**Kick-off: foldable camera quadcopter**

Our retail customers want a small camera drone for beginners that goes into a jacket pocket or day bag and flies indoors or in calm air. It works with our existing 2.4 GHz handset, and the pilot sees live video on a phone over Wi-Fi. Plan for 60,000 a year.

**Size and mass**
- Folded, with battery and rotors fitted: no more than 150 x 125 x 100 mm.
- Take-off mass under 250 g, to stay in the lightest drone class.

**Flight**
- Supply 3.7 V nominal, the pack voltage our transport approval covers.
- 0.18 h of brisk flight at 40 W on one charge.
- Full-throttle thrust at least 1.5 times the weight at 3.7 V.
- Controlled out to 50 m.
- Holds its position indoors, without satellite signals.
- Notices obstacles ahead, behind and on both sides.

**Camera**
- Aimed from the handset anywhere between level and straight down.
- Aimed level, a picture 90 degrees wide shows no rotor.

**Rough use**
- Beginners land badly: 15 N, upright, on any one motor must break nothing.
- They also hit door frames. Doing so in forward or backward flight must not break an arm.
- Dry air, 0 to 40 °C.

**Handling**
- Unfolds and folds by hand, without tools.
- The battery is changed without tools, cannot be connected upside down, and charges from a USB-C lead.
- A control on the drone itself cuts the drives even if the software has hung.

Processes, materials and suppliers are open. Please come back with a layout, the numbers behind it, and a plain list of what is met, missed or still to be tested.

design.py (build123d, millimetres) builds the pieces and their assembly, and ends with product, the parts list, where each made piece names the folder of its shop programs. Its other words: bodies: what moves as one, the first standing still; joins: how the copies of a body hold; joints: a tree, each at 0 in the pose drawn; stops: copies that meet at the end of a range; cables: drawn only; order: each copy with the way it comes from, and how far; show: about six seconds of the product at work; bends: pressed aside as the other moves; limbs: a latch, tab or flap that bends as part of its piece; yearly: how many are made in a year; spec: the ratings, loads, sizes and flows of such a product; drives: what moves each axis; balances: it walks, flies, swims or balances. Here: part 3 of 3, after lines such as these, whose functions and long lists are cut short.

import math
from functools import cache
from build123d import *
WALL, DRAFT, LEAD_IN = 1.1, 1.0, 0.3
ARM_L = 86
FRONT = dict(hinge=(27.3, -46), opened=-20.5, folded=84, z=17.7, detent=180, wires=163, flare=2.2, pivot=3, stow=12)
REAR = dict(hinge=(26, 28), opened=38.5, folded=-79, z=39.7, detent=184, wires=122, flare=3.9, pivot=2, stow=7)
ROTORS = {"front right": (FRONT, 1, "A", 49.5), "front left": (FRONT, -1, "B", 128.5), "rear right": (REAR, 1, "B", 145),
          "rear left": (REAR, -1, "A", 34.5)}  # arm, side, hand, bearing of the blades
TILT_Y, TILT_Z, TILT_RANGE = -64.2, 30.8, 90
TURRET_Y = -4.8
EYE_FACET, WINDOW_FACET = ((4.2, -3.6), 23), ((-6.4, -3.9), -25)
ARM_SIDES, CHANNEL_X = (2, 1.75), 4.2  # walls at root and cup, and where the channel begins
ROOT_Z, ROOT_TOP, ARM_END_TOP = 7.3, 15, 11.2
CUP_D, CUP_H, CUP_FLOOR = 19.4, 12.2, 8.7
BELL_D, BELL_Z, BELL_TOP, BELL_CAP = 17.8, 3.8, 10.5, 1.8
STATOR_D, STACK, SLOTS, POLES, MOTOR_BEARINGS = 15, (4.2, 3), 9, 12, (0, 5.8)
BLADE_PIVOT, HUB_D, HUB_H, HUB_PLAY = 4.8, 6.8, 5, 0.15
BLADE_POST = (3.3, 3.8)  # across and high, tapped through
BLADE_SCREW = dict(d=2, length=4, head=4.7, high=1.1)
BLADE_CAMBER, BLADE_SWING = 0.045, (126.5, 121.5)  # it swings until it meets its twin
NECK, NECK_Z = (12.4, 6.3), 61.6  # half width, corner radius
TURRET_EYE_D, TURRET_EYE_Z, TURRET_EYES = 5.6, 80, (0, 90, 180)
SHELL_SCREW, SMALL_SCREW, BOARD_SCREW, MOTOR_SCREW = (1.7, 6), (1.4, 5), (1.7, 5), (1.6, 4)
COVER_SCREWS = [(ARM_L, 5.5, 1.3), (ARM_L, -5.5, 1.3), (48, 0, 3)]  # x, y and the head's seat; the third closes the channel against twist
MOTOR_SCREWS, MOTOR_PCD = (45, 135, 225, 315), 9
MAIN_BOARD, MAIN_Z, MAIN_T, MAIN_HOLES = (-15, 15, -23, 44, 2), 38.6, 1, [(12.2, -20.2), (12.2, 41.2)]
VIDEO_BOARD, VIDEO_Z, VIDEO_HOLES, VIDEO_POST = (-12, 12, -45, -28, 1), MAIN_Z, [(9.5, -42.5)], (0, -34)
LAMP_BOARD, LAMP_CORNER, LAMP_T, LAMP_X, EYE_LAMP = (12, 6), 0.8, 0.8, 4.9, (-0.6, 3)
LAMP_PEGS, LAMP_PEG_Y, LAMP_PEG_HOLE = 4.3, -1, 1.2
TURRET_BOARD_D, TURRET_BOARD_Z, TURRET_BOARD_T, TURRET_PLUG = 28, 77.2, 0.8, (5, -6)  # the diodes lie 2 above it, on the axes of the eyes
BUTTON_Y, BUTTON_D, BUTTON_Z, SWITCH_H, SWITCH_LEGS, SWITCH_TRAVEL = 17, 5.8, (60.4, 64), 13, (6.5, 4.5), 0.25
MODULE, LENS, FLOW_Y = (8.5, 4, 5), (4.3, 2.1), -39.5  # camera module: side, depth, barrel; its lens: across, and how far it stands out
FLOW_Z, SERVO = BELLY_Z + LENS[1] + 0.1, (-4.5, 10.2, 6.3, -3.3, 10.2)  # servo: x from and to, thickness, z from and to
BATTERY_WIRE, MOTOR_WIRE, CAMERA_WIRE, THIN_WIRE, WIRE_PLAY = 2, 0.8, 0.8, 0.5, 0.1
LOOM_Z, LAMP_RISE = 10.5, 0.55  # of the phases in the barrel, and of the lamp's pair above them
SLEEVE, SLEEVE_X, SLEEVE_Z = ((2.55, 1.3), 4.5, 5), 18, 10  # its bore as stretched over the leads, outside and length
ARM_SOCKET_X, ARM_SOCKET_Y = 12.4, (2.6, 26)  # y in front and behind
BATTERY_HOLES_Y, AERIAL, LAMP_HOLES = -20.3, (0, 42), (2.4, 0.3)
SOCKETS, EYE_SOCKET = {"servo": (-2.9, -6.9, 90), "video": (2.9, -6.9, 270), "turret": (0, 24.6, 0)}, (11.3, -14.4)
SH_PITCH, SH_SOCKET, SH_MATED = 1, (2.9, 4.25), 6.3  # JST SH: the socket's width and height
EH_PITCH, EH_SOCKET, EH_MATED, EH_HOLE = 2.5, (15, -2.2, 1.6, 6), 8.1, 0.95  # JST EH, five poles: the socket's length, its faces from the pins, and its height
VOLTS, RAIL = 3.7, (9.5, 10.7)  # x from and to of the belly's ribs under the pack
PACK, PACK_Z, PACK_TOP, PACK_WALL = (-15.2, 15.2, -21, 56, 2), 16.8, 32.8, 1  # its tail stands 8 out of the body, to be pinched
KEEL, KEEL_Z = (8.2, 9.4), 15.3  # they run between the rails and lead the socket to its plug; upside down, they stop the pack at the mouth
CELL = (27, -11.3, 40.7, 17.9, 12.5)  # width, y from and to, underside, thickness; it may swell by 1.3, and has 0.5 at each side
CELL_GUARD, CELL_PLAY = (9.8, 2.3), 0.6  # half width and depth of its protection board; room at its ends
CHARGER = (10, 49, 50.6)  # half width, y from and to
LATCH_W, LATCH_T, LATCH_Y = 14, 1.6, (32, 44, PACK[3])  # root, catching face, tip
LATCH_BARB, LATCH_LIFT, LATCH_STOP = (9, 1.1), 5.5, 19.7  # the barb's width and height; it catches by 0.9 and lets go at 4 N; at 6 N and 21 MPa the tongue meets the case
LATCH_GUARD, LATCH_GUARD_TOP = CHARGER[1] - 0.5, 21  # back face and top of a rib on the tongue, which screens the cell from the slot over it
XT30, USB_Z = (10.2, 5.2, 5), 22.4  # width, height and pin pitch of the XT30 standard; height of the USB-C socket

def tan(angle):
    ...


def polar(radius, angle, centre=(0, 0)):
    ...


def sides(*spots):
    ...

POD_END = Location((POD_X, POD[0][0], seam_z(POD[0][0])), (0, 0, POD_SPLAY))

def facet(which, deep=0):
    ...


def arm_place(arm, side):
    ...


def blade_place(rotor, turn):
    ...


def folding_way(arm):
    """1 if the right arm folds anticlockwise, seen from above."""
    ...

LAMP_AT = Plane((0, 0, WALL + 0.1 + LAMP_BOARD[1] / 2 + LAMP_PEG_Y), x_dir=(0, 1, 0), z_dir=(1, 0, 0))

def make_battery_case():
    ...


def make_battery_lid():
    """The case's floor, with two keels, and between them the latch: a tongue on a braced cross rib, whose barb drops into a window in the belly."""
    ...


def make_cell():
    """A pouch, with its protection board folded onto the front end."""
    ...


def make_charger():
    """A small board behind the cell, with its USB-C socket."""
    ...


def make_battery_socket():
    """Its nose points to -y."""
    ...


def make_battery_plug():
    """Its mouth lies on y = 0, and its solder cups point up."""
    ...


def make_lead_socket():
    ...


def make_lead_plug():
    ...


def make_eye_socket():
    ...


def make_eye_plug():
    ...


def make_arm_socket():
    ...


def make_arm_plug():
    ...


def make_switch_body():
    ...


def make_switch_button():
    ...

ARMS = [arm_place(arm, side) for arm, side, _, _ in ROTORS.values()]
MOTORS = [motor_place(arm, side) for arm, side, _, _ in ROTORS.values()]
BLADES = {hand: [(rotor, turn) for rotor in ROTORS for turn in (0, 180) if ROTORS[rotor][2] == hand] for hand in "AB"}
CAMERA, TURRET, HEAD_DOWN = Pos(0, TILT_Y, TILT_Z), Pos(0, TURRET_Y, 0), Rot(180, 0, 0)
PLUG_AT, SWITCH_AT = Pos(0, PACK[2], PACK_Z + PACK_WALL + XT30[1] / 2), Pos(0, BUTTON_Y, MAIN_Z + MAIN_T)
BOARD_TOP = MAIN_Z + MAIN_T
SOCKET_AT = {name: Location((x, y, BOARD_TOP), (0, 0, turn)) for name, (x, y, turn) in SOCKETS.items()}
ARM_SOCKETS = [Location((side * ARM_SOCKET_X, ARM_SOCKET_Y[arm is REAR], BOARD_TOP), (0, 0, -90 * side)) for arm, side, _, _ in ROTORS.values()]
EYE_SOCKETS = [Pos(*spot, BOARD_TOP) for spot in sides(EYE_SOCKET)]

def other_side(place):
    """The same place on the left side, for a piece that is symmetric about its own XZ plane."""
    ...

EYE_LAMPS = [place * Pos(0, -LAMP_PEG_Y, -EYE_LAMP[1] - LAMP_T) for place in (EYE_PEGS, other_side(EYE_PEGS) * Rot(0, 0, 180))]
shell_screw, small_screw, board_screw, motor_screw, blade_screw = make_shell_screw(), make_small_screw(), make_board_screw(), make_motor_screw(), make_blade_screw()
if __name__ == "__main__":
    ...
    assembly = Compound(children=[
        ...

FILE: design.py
        *[Pos(*spot, z) * board_screw for spots, z in ((MAIN_HOLES, MAIN_Z + MAIN_T), (VIDEO_HOLES, VIDEO_Z + 0.8)) for spot in sides(*spots)],  # Board screw
        SWITCH_AT * make_switch_body(),  # Switch body-1
        SWITCH_AT * make_switch_button(),  # Switch button-1
        *[place * make_lead_socket() for place in SOCKET_AT.values()],  # Lead socket
        *[place * make_lead_plug() for place in SOCKET_AT.values()],  # Lead plug
        *[place * make_arm_socket() for place in ARM_SOCKETS],  # Arm socket
        *[place * make_arm_plug() for place in ARM_SOCKETS],  # Arm plug
        *[place * make_eye_socket() for place in EYE_SOCKETS],  # Eye socket
        *[place * make_eye_plug() for place in EYE_SOCKETS],  # Eye plug
        PLUG_AT * Pos(0, -0.05, 0) * make_battery_plug(),  # Battery plug-1
        PLUG_AT * make_battery_socket(),  # Battery socket-1
        Location() * make_battery_case(),  # Battery case-1
        Location() * make_battery_lid(),  # Battery lid-1
        Location() * make_cell(),  # Cell-1
        Location() * make_charger(),  # Charger-1
    ])


# ---------------------------------------------------------------- the product
def copies(piece, *numbers):
    return [f"{piece}-{n}" for n in numbers or (1,)]


def made(name, finish, material="ABS", **more):
    return {name: {"folder": name.lower().replace(" ", "_"), "material": material, "finish": finish, **more}}


def unit(bought, **parts):
    return {name.replace("_", " "): {"bought": bought, "material": material, "finish": finish, "grams": grams} for name, (material, finish, grams) in parts.items()}


def put(names, way=None, travel=20):
    return {"put": [names] if isinstance(names, str) else names, **({"from": list(way), "travel": travel} if way else {})}


def spot(place, *point):
    return list((place * Pos(*point)).position)


def heading(place, *way):
    return list((place * Pos(*way)).position - place.position)


GREY, BLACK, SMOKE, GLOSS = "#45474c plastic", "#2b2b2f plastic", "#1c1c1e plastic", "#09090b plastic"
ABOVE, BELOW, AHEAD, BEHIND = (0, 0, 1), (0, 0, -1), (0, -1, 0), (0, 1, 0)
pieces = {
    **{k: v for name in ("Upper shell", "Frame", "Belly", "Right bezel", "Left bezel", "Front right arm", "Front left arm", "Rear right arm", "Rear left arm",
                         "Front arm cover", "Rear arm cover",
                         "Drive cheek", "Pivot cheek", "Power button", "Battery case", "Battery lid") for k, v in made(name, GREY).items()},
    **{k: v for name in ("Camera front", "Camera back", "Turret base", "Turret cap") for k, v in made(name, BLACK).items()},
    **{k: v for name in ("Eye lens", "Turret window", "Turret eye", "Turret dome") for k, v in made(name, GLOSS, "PC").items()},
    **{k: v for name in ("Eye window", "Nose window", "Lamp window") for k, v in made(name, SMOKE, "PC").items()},
    **made("Lens plate", GREY), **made("Blade A", "#3c3b41 plastic", "PA6-GF30"), **made("Blade B", "#3c3b41 plastic", "PA6-GF30"),
    **made("Detent leaf", "steel", "stainless spring steel 301", flexible=True),
    **made("Main board", "green", "FR4"), **made("Turret board", "green", "FR4"), **made("Lamp board", "green", "FR4"),
    **unit("brushless outrunner motor 1503, 3300 KV, 0.16 ohm, 3.7 V, 4 A", Motor_base=("aluminium", "black anodised", 0.5), Motor_stator=("silicon steel", "steel", 1.7),
           Motor_winding=("copper", "copper", 1.4),
           Motor_bearing=("bearing steel", "steel", 0.13), Motor_bell=("aluminium and steel", "aluminium", 3), Motor_magnets=("neodymium", "nickel", 0.9)),
    **unit("sub-micro servo 2 g, 3.7 V, plastic gears 200:1, 0.02 N m", Servo_case=("PA6", "black plastic", 1.9), Servo_output=("POM", "white plastic", 0.1)),
    **unit("camera module 8.5 x 8.5, 2.8 V, with lead", Camera_module=("plastic and glass", "#12402c plastic", 0.6)),
    **unit("Wi-Fi video transmitter module for two cameras, 3.7 V 1 W", Video_board=("FR4", "green", 2.5)),
    **unit("tactile switch 6 x 6 x 13, through-hole, 3.5 N", Switch_body=("pa6", "black plastic", 0.25), Switch_button=("pom", "grey plastic", 0.13)),
    **unit("4-pin plug connector, stacking header of 2 mm pitch", Turret_plug=("PA6", "black plastic", 0.3)),
    **unit("4-pin socket connector, 2 mm pitch, with solder tails", Turret_socket=("PA6", "black plastic", 0.2)),
    **unit("JST SH plug and top-entry socket, four poles, keyed, 1 A", Lead_socket=("brass and PA9T", "white plastic", 0.08),
           Lead_plug=("PBT", "white plastic", 0.04)),
    **unit("JST SH plug and top-entry socket, two poles, keyed, 1 A", Eye_socket=("brass and PA9T", "white plastic", 0.05), Eye_plug=("PBT", "white plastic", 0.03)),
    **unit("JST EH plug and top-entry socket, five poles, keyed, 3 A rms", Arm_socket=("brass and PA66", "white plastic", 0.25), Arm_plug=("PA66", "white plastic", 0.3)),
    **unit("infrared receiver 38 kHz, 2.5 to 5.5 V, all-round head of 3 mm, on a black spacer", Infrared_receiver=("epoxy and PA66", "black plastic", 0.2)),
    **unit("rubber cable sleeve, bore 1.5, 5 long, stretched over the leads as a strain relief", Wire_sleeve=("rubber CR", "black rubber", 0.1)),
    **unit("XT30 plug, angled, 15 A", Battery_plug=("brass and PA6", "yellow plastic", 1.1)),
    **unit("XT30 socket, 15 A", Battery_socket=("brass and PA6", "yellow plastic", 0.9)),
    **unit("lithium polymer pouch cell 122752, 3.7 V, 2000 mAh, 15 C, with protection board, 15 A fuse, 2 A fuse for charging and thermistor", Cell=("lithium polymer", "aluminium", 40)),
    **unit("USB-C switching charger module 5 V 1 A for one lithium cell, 0.4 W loss, with thermistor input, 0 to 45 C", Charger=("FR4", "steel", 1.4)),
    **unit("wafer-head screw M2 x 4, head 4.7, cross recess, with a locking patch", Blade_screw=("steel", "blackened steel", 0.22)),
    **{name: {"bought": f"TAPPING {d}x{length}", "finish": "blackened steel"} for name,
       (d, length) in (("Shell screw", SHELL_SCREW), ("Small screw", SMALL_SCREW), ("Board screw", BOARD_SCREW))},
    "Motor screw": {"bought": "ISO7045 M{}x{}".format(*MOTOR_SCREW)},  # with a dry nylon patch, set to 0.025 N m; no liquid locker, which cracks ABS
}
pieces["Motor base"]["threads"] = [{"male": False, "d": 1.6, "pitch": 0.35, "from": [*polar(MOTOR_PCD / 2, a), 0],
                                    "to": [*polar(MOTOR_PCD / 2, a), 2]} for a in range(45, 360, 90)]

pieces["Motor bell"]["threads"] = [{"male": False, "d": 2, "pitch": 0.4, "from": [x, y, BELL_TOP + BLADE_POST[1]], "to": [x, y, BELL_TOP - BELL_CAP]}
                                   for x, y in sides((BLADE_PIVOT, 0))]
pieces["Blade screw"]["threads"] = [{"male": True, "d": 2, "pitch": 0.4, "from": [0, 0, 0], "to": [0, 0, -BLADE_SCREW["length"]]}]

bodies = {
    "airframe": ["Belly-1"],
    "camera": ["Camera front-1", "Camera back-1", "Lens plate-1", "Camera module-1", "Servo case-1", *copies("Small screw", 13, 14)],
    "battery": ["Battery case-1", "Battery lid-1", "Cell-1", "Charger-1", "Battery socket-1"],
    "button": ["Power button-1", "Switch button-1"],
}
joints = [
    {"name": "camera tilt", "type": "hinge", "on": "airframe", "moves": "camera", "at": [0, TILT_Y, TILT_Z], "axis": [1, 0, 0], "range": [0, TILT_RANGE]},
    {"name": "battery", "type": "slide", "on": "airframe", "moves": "battery", "at": [0, PACK[3], USB_Z], "axis": [0, 1, 0], "range": [0, 80], "comes_out": True,
     "after": {"latch": LATCH_LIFT}, "holds_by": ["Battery lid-1", "Belly-1"]},
    {"name": "power", "type": "slide", "on": "airframe", "moves": "button", "at": [0, BUTTON_Y, BUTTON_Z[1]], "axis": [0, 0, -1], "range": [0, SWITCH_TRAVEL],
     "holds_by": ["Switch button-1", "Switch body-1"]},
]
drives = [{"joint": "camera tilt", "by": ["Servo output-1", "Servo case-1"], "rated": 0.007, "peak": 0.02, "speed": 60}]
SOCKET_COPIES = [*copies("Lead socket", 1, 2, 3), *copies("Eye socket", 1, 2), *copies("Arm socket", 1, 2, 3, 4)]
joins = [
    ["Nose window-1", "Upper shell-1", "glue"], ["Turret socket-1", "Upper shell-1", "glue"], ["Switch body-1", "Main board-1", "solder"],
    *([socket, "Main board-1", "solder"] for socket in SOCKET_COPIES),
    ["Camera module-2", "Belly-1", "glue"], ["Battery plug-1", "Belly-1", "snap"], ["Power button-1", "Switch button-1", "press"],
    ["Lens plate-1", "Camera front-1", "glue"], ["Camera module-1", "Camera front-1", "glue"],
    *([part, "Turret cap-1", "glue"] for part in ("Turret window-1", "Turret dome-1", *copies("Turret eye", 1, 2, 3))),
    ["Turret plug-1", "Turret board-1", "solder"], ["Infrared receiver-1", "Turret board-1", "solder"], ["Turret base-1", "Upper shell-1", "snap"],
    ["Servo output-1", "Drive cheek-1", "press"], ["Battery socket-1", "Battery lid-1", "glue"], ["Charger-1", "Battery case-1", "glue"],
    ["Battery lid-1", "Battery case-1", "weld"],  # ultrasonically; the ridge that melts is not drawn
    ["Cell-1", "Battery lid-1", "glue"],  # by double-sided tape
]
stops, bends, groups, blade_steps, stowed = [], [], [], [], {}

for n, (side, flip) in enumerate((("Right", 1), ("Left", -1)), 1):
    bezel, mirrored_way = f"{side} bezel-1", lambda v: (flip * v[0], v[1], v[2])
    joins += [[f"Eye lens-{n}", bezel, "glue"], [f"Eye window-{n}", bezel, "glue"], [f"Lamp board-{n + 4}", bezel, "glue"], [bezel, "Frame-1", "glue"]]
    groups.append({"group": f"{side.lower()} eye", "steps": [
        put(bezel), put(f"Eye lens-{n}", mirrored_way(heading(POD_END, *facet(EYE_FACET).z_dir))),
        put(f"Eye window-{n}", mirrored_way(heading(POD_END, *facet(WINDOW_FACET).z_dir))),
        put(f"Lamp board-{n + 4}", mirrored_way(heading(POD_END, *BEHIND)))]})

for n, (name, (arm, side, hand, bearing)) in enumerate(ROTORS.items(), 1):
    beam, twos, axis = f"{name.capitalize()} arm-1", (2 * n - 1, 2 * n), spot(MOTORS[n - 1], 0, 0, BELL_TOP)
    cover, shell = (f"Front arm cover-{n}", "Belly-1") if arm is FRONT else (f"Rear arm cover-{n - 2}", "Frame-1")
    fixed, turning = [f"Motor {part}-{n}" for part in ("base", "stator", "winding")] + copies("Motor bearing", *twos), [f"Motor bell-{n}", f"Motor magnets-{n}"]
    cover_screws, motor_screws = copies("Small screw", *range(3 * n - 2, 3 * n + 1)), copies("Motor screw", *range(4 * n - 3, 4 * n + 1))
    bodies[f"{name} arm"] = [beam, cover, f"Lamp window-{n}", f"Lamp board-{n}", f"Wire sleeve-{n}", *fixed, *motor_screws, *cover_screws]
    bodies[f"{name} rotor"] = [*turning, *copies("Blade screw", *twos)]
    joins += [[f"Lamp board-{n}", f"Lamp window-{n}", "glue"], [f"Lamp window-{n}", beam, "glue"], [f"Wire sleeve-{n}", beam, "glue"]]
    # The blades are laid back side by side before an arm folds. They do not lock it: only its detent holds it, and lets go at 1 N on the motor
    way, swing = folding_way(arm) * side, abs(arm["folded"] - arm["opened"])
    across = (90 - side * (90 - arm["opened"]) + 90 - bearing + 90) % 180 - 90
    laid = {f"{name} rotor": across * (-1 if hand == "A" else 1)}
    for k, turn in enumerate((0, 180), 1):
        inward = (90 - side * (90 - arm["opened"]) + 180 + way * arm["stow"] - (bearing + across + turn) + 180) % 360 - 180
        copy = f"Blade {hand}-{BLADES[hand].index((name, turn)) + 1}"
        bodies[f"{name} blade {k}"], laid[f"{name} blade {k}"] = [copy], inward
        blade_steps.append(copy)
    stowed[name], reach = laid, [-BLADE_SWING[hand == "B"], BLADE_SWING[hand == "A"]]
    joints += [
        {"name": f"{name} fold", "type": "hinge", "on": "airframe", "moves": f"{name} arm", "at": spot(ARMS[n - 1], 0, 0, ROOT_Z), "axis": [0, 0, way],
         "range": [0, swing], "after": laid, "holds_by": [f"Detent leaf-{n}", beam]},
        {"name": f"{name} rotor", "type": "hinge", "on": f"{name} arm", "moves": f"{name} rotor", "at": axis, "axis": [0, 0, -1 if hand == "A" else 1]},
        *({"name": f"{name} blade {k}", "type": "hinge", "on": f"{name} rotor", "moves": f"{name} blade {k}", "at": spot(blade_place(name, turn), 0, 0, 0),
           "axis": [0, 0, 1], "range": reach}
          for k, turn in enumerate((0, 180), 1))]
    # The leaf takes up the play of the arm's pivots; the blades' play is taken up by their pull as they spin, 16 N in hover
    stops += [{"joint": f"{name} fold", "at": at, "between": [beam, shell]} for at in (0, swing)]
    stops += [{"joint": f"{name} blade {k}", "at": at, "between": blade_steps[-2:]} for k in (1, 2) for at in reach]
    bends.append([f"Detent leaf-{n}", beam])
    # 2.9 mN m an ampere. In hover a rotor gives 0.48 N at 6,300 rpm, 4.8 mN m and 2 A, on 2.6 V. With 0.35 ohm in its loop (winding 0.16, leads, plug, switches and shunt 0.06,
    # four times the pack's and the main switch's 0.033), 3.7 V give 0.85 N at 8,400 rpm, 8.5 mN m and 3.3 A: 1.7 times the weight. The bridge's limit of 3.5 A is 9 mN m
    drives.append({"joint": f"{name} rotor", "by": [f"Motor stator-{n}", f"Motor bell-{n}"], "rated": 0.007, "peak": 0.009, "speed": 8400 * 6})
    groups += [
        {"group": f"{name} lamp", "steps": [put(f"Lamp window-{n}"), put(f"Lamp board-{n}", heading(ARMS[n - 1], -1, 0, 0))]},
        {"group": f"{name} arm", "steps": [put(beam), put(fixed + turning, ABOVE), put(motor_screws, BELOW), put(f"@{name} lamp", BELOW),
                                           put(f"Wire sleeve-{n}", BELOW),
                                           put(cover, BELOW), put(cover_screws, BELOW, 30)]}]

order = [
    *groups,
    {"group": "camera", "steps": [
        put("Camera front-1"), put("Lens plate-1", AHEAD), put("Camera module-1", BEHIND), put(["Servo case-1", "Servo output-1"], BEHIND),
        put("Camera back-1", BEHIND),
        put(copies("Small screw", 13, 14), BEHIND), put("Drive cheek-1", (1, 0, 0)), put("Pivot cheek-1", (-1, 0, 0))]},
    {"group": "turret cap", "steps": [
        put("Turret cap-1"), put("Turret dome-1", BELOW), put("Turret window-1", BELOW),
        *(put(f"Turret eye-{n}", (*polar(1, b), 0)) for n, b in enumerate(TURRET_EYES, 1))]},
    {"group": "turret board", "steps": [put("Turret board-1"), put("Infrared receiver-1", ABOVE), put("Turret plug-1", BELOW)]},
    {"group": "turret", "steps": [put("Turret base-1"), put("@turret board", ABOVE), put("@turret cap", ABOVE), put(copies("Small screw", 17, 18), BELOW, 25)]},
    {"group": "battery case", "steps": [put("Battery case-1"), put("Charger-1", BELOW)]},
    {"group": "battery", "steps": [put("Battery lid-1"), put(["Cell-1", "Battery socket-1"], ABOVE), put("@battery case", ABOVE)]},
    # The battery plug's two leads and the aerial are soldered to the board on the bench; nothing is soldered in the body
    {"group": "main board", "steps": [put("Main board-1"), put(SOCKET_COPIES, ABOVE), put(["Switch body-1", "Switch button-1"], ABOVE), put("Power button-1", ABOVE)]},
    {"group": "roof", "steps": [put("Upper shell-1"), put(["Turret socket-1", "Nose window-1"], BELOW)]},
    put("Belly-1"), put("Camera module-2", ABOVE, 25), put(copies("Detent leaf", 1, 2), ABOVE), put("@camera", ABOVE, 35),
    put(copies("Small screw", 15, 16), ABOVE, 30), put("@front right arm", ABOVE, 40), put("@front left arm", ABOVE, 40),
    put("Frame-1", ABOVE, 40), put(copies("Shell screw", *range(5, 11)), BELOW, 40),
    put("Battery plug-1", ABOVE, 50), put("@main board", ABOVE, 40), put("Video board-1", ABOVE, 40), put(copies("Board screw", *range(1, 7)), ABOVE, 35),
    put(copies("Detent leaf", 3, 4), ABOVE), put("@rear right arm", ABOVE, 35), put("@rear left arm", ABOVE, 35),
    put("@right eye", heading(POD_END, *AHEAD)), put("@left eye", heading(other_side(POD_END), *BEHIND)),
    # The plugs go in from above, the turret's while the roof lies beside the body; the roof's four screws open the boards again
    put([socket.replace("socket", "plug") for socket in SOCKET_COPIES], ABOVE, 25),
    put("@roof", ABOVE, 30), put(copies("Shell screw", 1, 2, 3, 4), BELOW, 25), put("@turret", ABOVE),
    put(blade_steps, ABOVE), put(copies("Blade screw", *range(1, 9)), ABOVE), put("@battery", BEHIND, 90),
]


# ---------------------------------------------------------------- wiring
def run(body, step, *corners, at=Location()):
    """Corners of a loom's middle line on one body, each with the step from core to core. The step turns with the bends, unless a corner names its own."""
    points, step, rows = [Vector(c[:3]) for c in corners], Vector(step), []
    ways = [(b - a).normalized() for a, b in zip(points, points[1:])]
    for corner, point, come, go in zip(corners, points, ways[:1] + ways, ways + ways[-1:]):
        step = Vector(corner[3]) if len(corner) > 3 else step - come * (step.dot(come + go) / come.dot(come + go))
        rows.append((Vector(spot(at, *point)), Vector(heading(at, *step))))
        step -= go * step.dot(go)
    return body, rows


def loom(d, colours, *runs, side=1):
    """One cable a core, bent to a radius of 3.3 d at each corner; between two runs it hangs free."""
    cores, turn = [], lambda v: [round(side * v.X, 3), round(v.Y, 3), round(v.Z, 3)]
    for k, colour in enumerate(colours):
        through = []
        for body, rows in runs:
            line = [point + step * (k - (len(colours) - 1) / 2) for point, step in rows]
            ways = [(b - a).normalized() for a, b in zip(line, line[1:])]
            marks = [(line[0], ways[0])]
            for corner, come, go in zip(line[1:], ways, ways[1:]):
                reach = max(3.3 * d * tan(come.get_angle(go) / 2), d)
                marks += [(corner - come * reach, come), (corner + go * reach, go)]
            through += [[body, turn(point), turn(way)] for point, way in (*marks, (line[-1], ways[-1]))]
        cores.append({"d": d, "finish": f"{colour} rubber", "through": through})
    return cores


def arm_looms(name):
    """Three phases and the lamp's pair: along the channel, each to one side of the boss, flat through the sleeve and the barrel, and down into their plug."""
    arm, side = ROTORS[name][:2]
    end, pitch, boss = arm is REAR, MOTOR_WIRE + 0.05, COVER_SCREWS[2][0]
    z, place, plug, over = arm["z"] + LOOM_Z, arm_place(arm, 1), (ARM_SOCKET_X, ARM_SOCKET_Y[end]), BOARD_TOP + EH_MATED + 4
    window, corner = (polar(r, arm["wires"], arm["hinge"]) for r in (4, 12.8 if end else 8.05))
    way = [(*window, z), (*corner, z), *([(ARM_SOCKET_X, corner[1], z)] if end else [(corner[0], -34.2, z), (17, -30.6, z), (17, -30.6, over)]), (*plug, over)]
    above = [tuple(point + step) for point, step in run("airframe", (0, 0, LAMP_RISE), *way)[1][:-1]]
    fan, across = (0, 2 * EH_PITCH * (-1 if end else 1), pitch), (*polar(pitch * (1 if end else -1), arm["wires"] + 90), 0)
    drop = [(*plug, over, fan), (*plug, BOARD_TOP + EH_MATED)]
    flat = lambda rise: [(SLEEVE_X + 11, 0, SLEEVE_Z - 0.2 + rise, (0, -pitch if end else pitch, 0)), (SLEEVE_X - 3, 0, SLEEVE_Z - 0.2 + rise), (9, 0, LOOM_Z + rise),
                         (CHANNEL_X, 0, LOOM_Z + rise)]
    hand = -1 if end else 1
    phases = [
        run(f"{name} arm", (0, hand * pitch, 0), (ARM_L - 5.65, 0, CUP_FLOOR + STACK[0] - 1), (ARM_L - 5.65, 0, 4.6), (66, 0, 5.4, (0, hand * 0.6, 0.6)),
            (boss + 5, 1.95, 7, (0, 0, pitch)), (boss - 5, 1.95, 7.6), *flat(0), at=place),
        run("airframe", across, *way[:-1], *drop)]
    holes = LAMP_AT.origin.Z - LAMP_PEG_Y + LAMP_HOLES[1]
    lamp = [
        run(f"{name} arm", (0, hand * 2 * LAMP_HOLES[0], 0), (ARM_L + LAMP_X, 0, holes), (ARM_L - 3, 0, holes), (75, 0, holes - 0.6, (0, hand * 3.4, 0)),
            (boss + 5, -1.95, 7, (0, 0, 0.6)), (boss - 5, -1.95, 7.6), *flat(LAMP_RISE), at=place),
        run("airframe", across, *above, *drop)]
    return loom(MOTOR_WIRE, ("black", "white", "red"), *phases, side=side) + loom(THIN_WIRE, TWO_CORES[::side * hand], *lamp, side=side)


def plug_top(name, rise=0):
    return (*SOCKETS[name][:2], BOARD_TOP + SH_MATED + rise)


def charging_lead(d, colour, side, drop=0):
    """From the charger, along an upper corner of the case, to the cell's protection board."""
    x, z, end = PACK[1] - WALL - 0.65, PACK_TOP - WALL - 0.55 - drop, USB_Z + 6 - drop
    return loom(d, (colour,), run("battery", ALONG_X, (6, CHARGER[1], end), (6, CELL[2] + 4, end), (x, CELL[2] + 4, z), (x, CELL[1] - 6, z), (6, CELL[1] - 6, end),
                                  (6, CELL[1] - CELL_GUARD[1], end)), side=side)


TWO_CORES, FOUR_CORES, ALONG_X, ALONG_Y = ("black", "red"), ("black", "red", "yellow", "white"), (1, 0, 0), (0, 1, 0)
VIDEO_SOCKET, CHEEK_RUN, LOOP_Z = (VIDEO_BOARD[3] - 0.4, VIDEO_Z + 1.4), -13.9, 52.8
CUPS, TAILS = (0, PACK[2] - 7.65, PLUG_AT.position.Z + XT30[1] / 2 + 2), (TURRET_PLUG[0], TURRET_Y + TURRET_PLUG[1], NECK_Z - 6.3)
EYE_BACK = [tuple(spot(EYE_LAMPS[0], 0, LAMP_HOLES[1], -deep)) for deep in (0, 6)]
SERVO_X, SERVO_Y = SOCKETS["servo"][0], SOCKETS["servo"][1] - SH_PITCH / 2  # the middle one of the three poles that the servo takes

# Rails:
#   BAT, 3.7 V from the cell through its protection board, 15 A fuse, the XT30 pair and 18 AWG leads: 8.5 A in hover, 11 A in brisk flight, 14.7 A at most.
#     It feeds only the main switch and its on/off chip, which takes 7 uA. The USB-C charger gives the cell 1 A, between 0 and 45 C by the cell's thermistor
#   VSW, BAT behind the main switch of four MOSFETs: the four bridges; through resettable fuses, servo, video unit and turret (AUX, 0.75 A) and the lamps (LIT, 0.2 A)
#   +3V0, 0.15 A from the MIC5501 on VSW: flight controller, inertial sensor, barometer, radio and the bridges' controllers; all of them work down to 2.2 V
# Motors: each has a bridge of six MOSFETs with a controller and a shunt of its own, which hold it to 3.5 A (2.9 A rms in a lead) and stop it when it is blocked;
#   three 26 AWG leads share a keyed plug with the arm's lamp; sensorless, without brake or encoder
# Tilt servo: its own driver, three cores from the servo socket through the left cheek. The video unit has four cores to the video socket
# Turret: four cores of 130 mm from the turret socket to its header, so that the roof can lie beside the body. Six lamps: a pair each, switched by one MOSFET
# Plugs, from pole 1: arm: phase, lamp plus, phase, lamp minus, phase; eye: plus, minus; servo: ground, supply, signal, empty;
#   video unit and turret: ground, supply, data to the unit, data from it. Each lamp's red core is its plus
# Stop: the power button opens the main switch without any program, and so cuts the drives. The handset's stop key or a lost link takes the throttle signal away
cables = [
    *(core for name in ROTORS for core in arm_looms(name)),
    *loom(BATTERY_WIRE, TWO_CORES, run("airframe", (XT30[2], 0, 0), CUPS, (0, CUPS[1], CUPS[2] + 4.6), (0, BATTERY_HOLES_Y, MAIN_Z - 4.2), (0, BATTERY_HOLES_Y, MAIN_Z))),
    *loom(BATTERY_WIRE, TWO_CORES, run("battery", (XT30[2], 0, 0), (0, PACK[2] + 6, PLUG_AT.position.Z), (0, CELL[1] - CELL_GUARD[1], PLUG_AT.position.Z))),
    *charging_lead(MOTOR_WIRE, "red", 1), *charging_lead(MOTOR_WIRE, "black", -1), *charging_lead(THIN_WIRE, "white", -1, 0.7),  # the white one is the thermistor's
    *loom(THIN_WIRE, ("black", "red", "white"), run("camera", (0, 0, 0.55), (SERVO[0], 0, -0.5), (-7, 0, -0.5), at=CAMERA),
          run("airframe", (0, 0, 0.55), (-11.6, TILT_Y, TILT_Z - 0.5), (CHEEK_RUN, TILT_Y, TILT_Z - 0.5), (CHEEK_RUN, -44.8, TILT_Z - 0.5), (-9, -38.5, TILT_Z - 0.5),
              (-9, -25.3, TILT_Z - 0.5), (-9, -25.3, 41), (-8, -25.3, 49), (-8, SERVO_Y, 49, (0.6, 0.6, 0)), (SERVO_X, SERVO_Y, 49, ALONG_Y),
              (SERVO_X, SERVO_Y, BOARD_TOP + SH_MATED))),
    *loom(CAMERA_WIRE, ("black",), run("camera", ALONG_X, (-MODULE[0] / 2, -4.8, 0.9), (-5.8, -4.8, 0.9), (-8, -1, 0.9), at=CAMERA),
          run("airframe", ALONG_X, (-11, TILT_Y, TILT_Z + 0.85), (CHEEK_RUN, TILT_Y, TILT_Z + 0.85), (CHEEK_RUN, -44.8, TILT_Z + 0.85), (-5, -35, TILT_Z + 0.85),
              (-5, -25.4, TILT_Z + 0.85), (-5, -25.4, VIDEO_SOCKET[1]), (-5, *VIDEO_SOCKET))),
    *loom(CAMERA_WIRE, ("black",), run("airframe", ALONG_X, (0, FLOW_Y, FLOW_Z + MODULE[1]), (0, FLOW_Y, 29), (6, -33, 29), (6, -25.4, 29),
                                       (6, -25.4, VIDEO_SOCKET[1]), (6, *VIDEO_SOCKET))),
    *loom(THIN_WIRE, FOUR_CORES, run("airframe", (-0.6, 0, 0), (8, -34, VIDEO_Z + 0.8), (8, -34, 49), (8, SOCKETS["video"][1], 49), (*plug_top("video")[:2], 49, (0, -1, 0)),
                                     plug_top("video"))),
    *loom(THIN_WIRE, FOUR_CORES, run("airframe", (0, 2, 0), TAILS, (*TAILS[:2], LOOP_Z), (-2, TAILS[1], LOOP_Z, (0.6, 0.6, 0)), (-2, -40, LOOP_Z), (-8, -40, LOOP_Z),
                                     (-8, SOCKETS["turret"][1] + 6, LOOP_Z), (0, SOCKETS["turret"][1] + 6, LOOP_Z), (*plug_top("turret")[:2], LOOP_Z, ALONG_X), plug_top("turret"))),
    *loom(THIN_WIRE, ("black",), run("airframe", ALONG_X, (*AERIAL, BOARD_TOP), (*AERIAL, 54), (8, 27, 55))),  # the radio's aerial, a quarter wave
    *(core for side in (1, -1) for core in loom(THIN_WIRE, TWO_CORES[::side], side=side, *[run(
        "airframe", (0, 0, 2 * LAMP_HOLES[0]), *EYE_BACK, (14, -50, 59, (0, 0, 0.6)), (EYE_SOCKET[0], -28, 49.5, (-SH_PITCH, 0, 0)), (*EYE_SOCKET, 49.5),
        (*EYE_SOCKET, BOARD_TOP + SH_MATED))])),
]

front_in, rear_in = ({j["name"]: j["range"][1] for j in joints if j["name"].startswith(end) and j["name"].endswith("fold")} for end in ("front", "rear"))
blades_in = {joint: value for laid in stowed.values() for joint, value in laid.items()}
product = {
    "name": "Folding camera quadcopter with obstacle head", "yearly": 60000, "balances": True,
    "pieces": pieces, "bodies": bodies, "joins": joins, "joints": joints, "stops": stops, "bends": bends, "drives": drives, "cables": cables, "order": order,
    "limbs": [{"name": "latch", "of": "Battery lid-1", "box": [[-LATCH_W / 2 - 0.5, LATCH_Y[0], KEEL_Z - 2], [LATCH_W / 2 + 0.5, LATCH_Y[2] + 1, LATCH_GUARD_TOP + 0.3]],
               "at": [0, LATCH_Y[0], KEEL_Z + LATCH_T / 2], "axis": [1, 0, 0], "range": [0, LATCH_LIFT]}],
    "show": [
        *({"move": move, "seconds": 0.6} for move in (blades_in, front_in, rear_in)),
        *({"move": dict.fromkeys(move, 0), "seconds": 0.6} for move in (rear_in, front_in, blades_in)),
        {"light": True, "move": {**{f"{name} rotor": 1800 for name in ROTORS}, "camera tilt": TILT_RANGE}, "seconds": 1.4, "steady": True},
        {"move": {**{f"{name} rotor": 3600 for name in ROTORS}, "camera tilt": 0}, "seconds": 1.4, "steady": True},
    ],
    "spec": {"grams": 195, "volts": VOLTS, "watts": 40, "run_hours": 0.18},
}
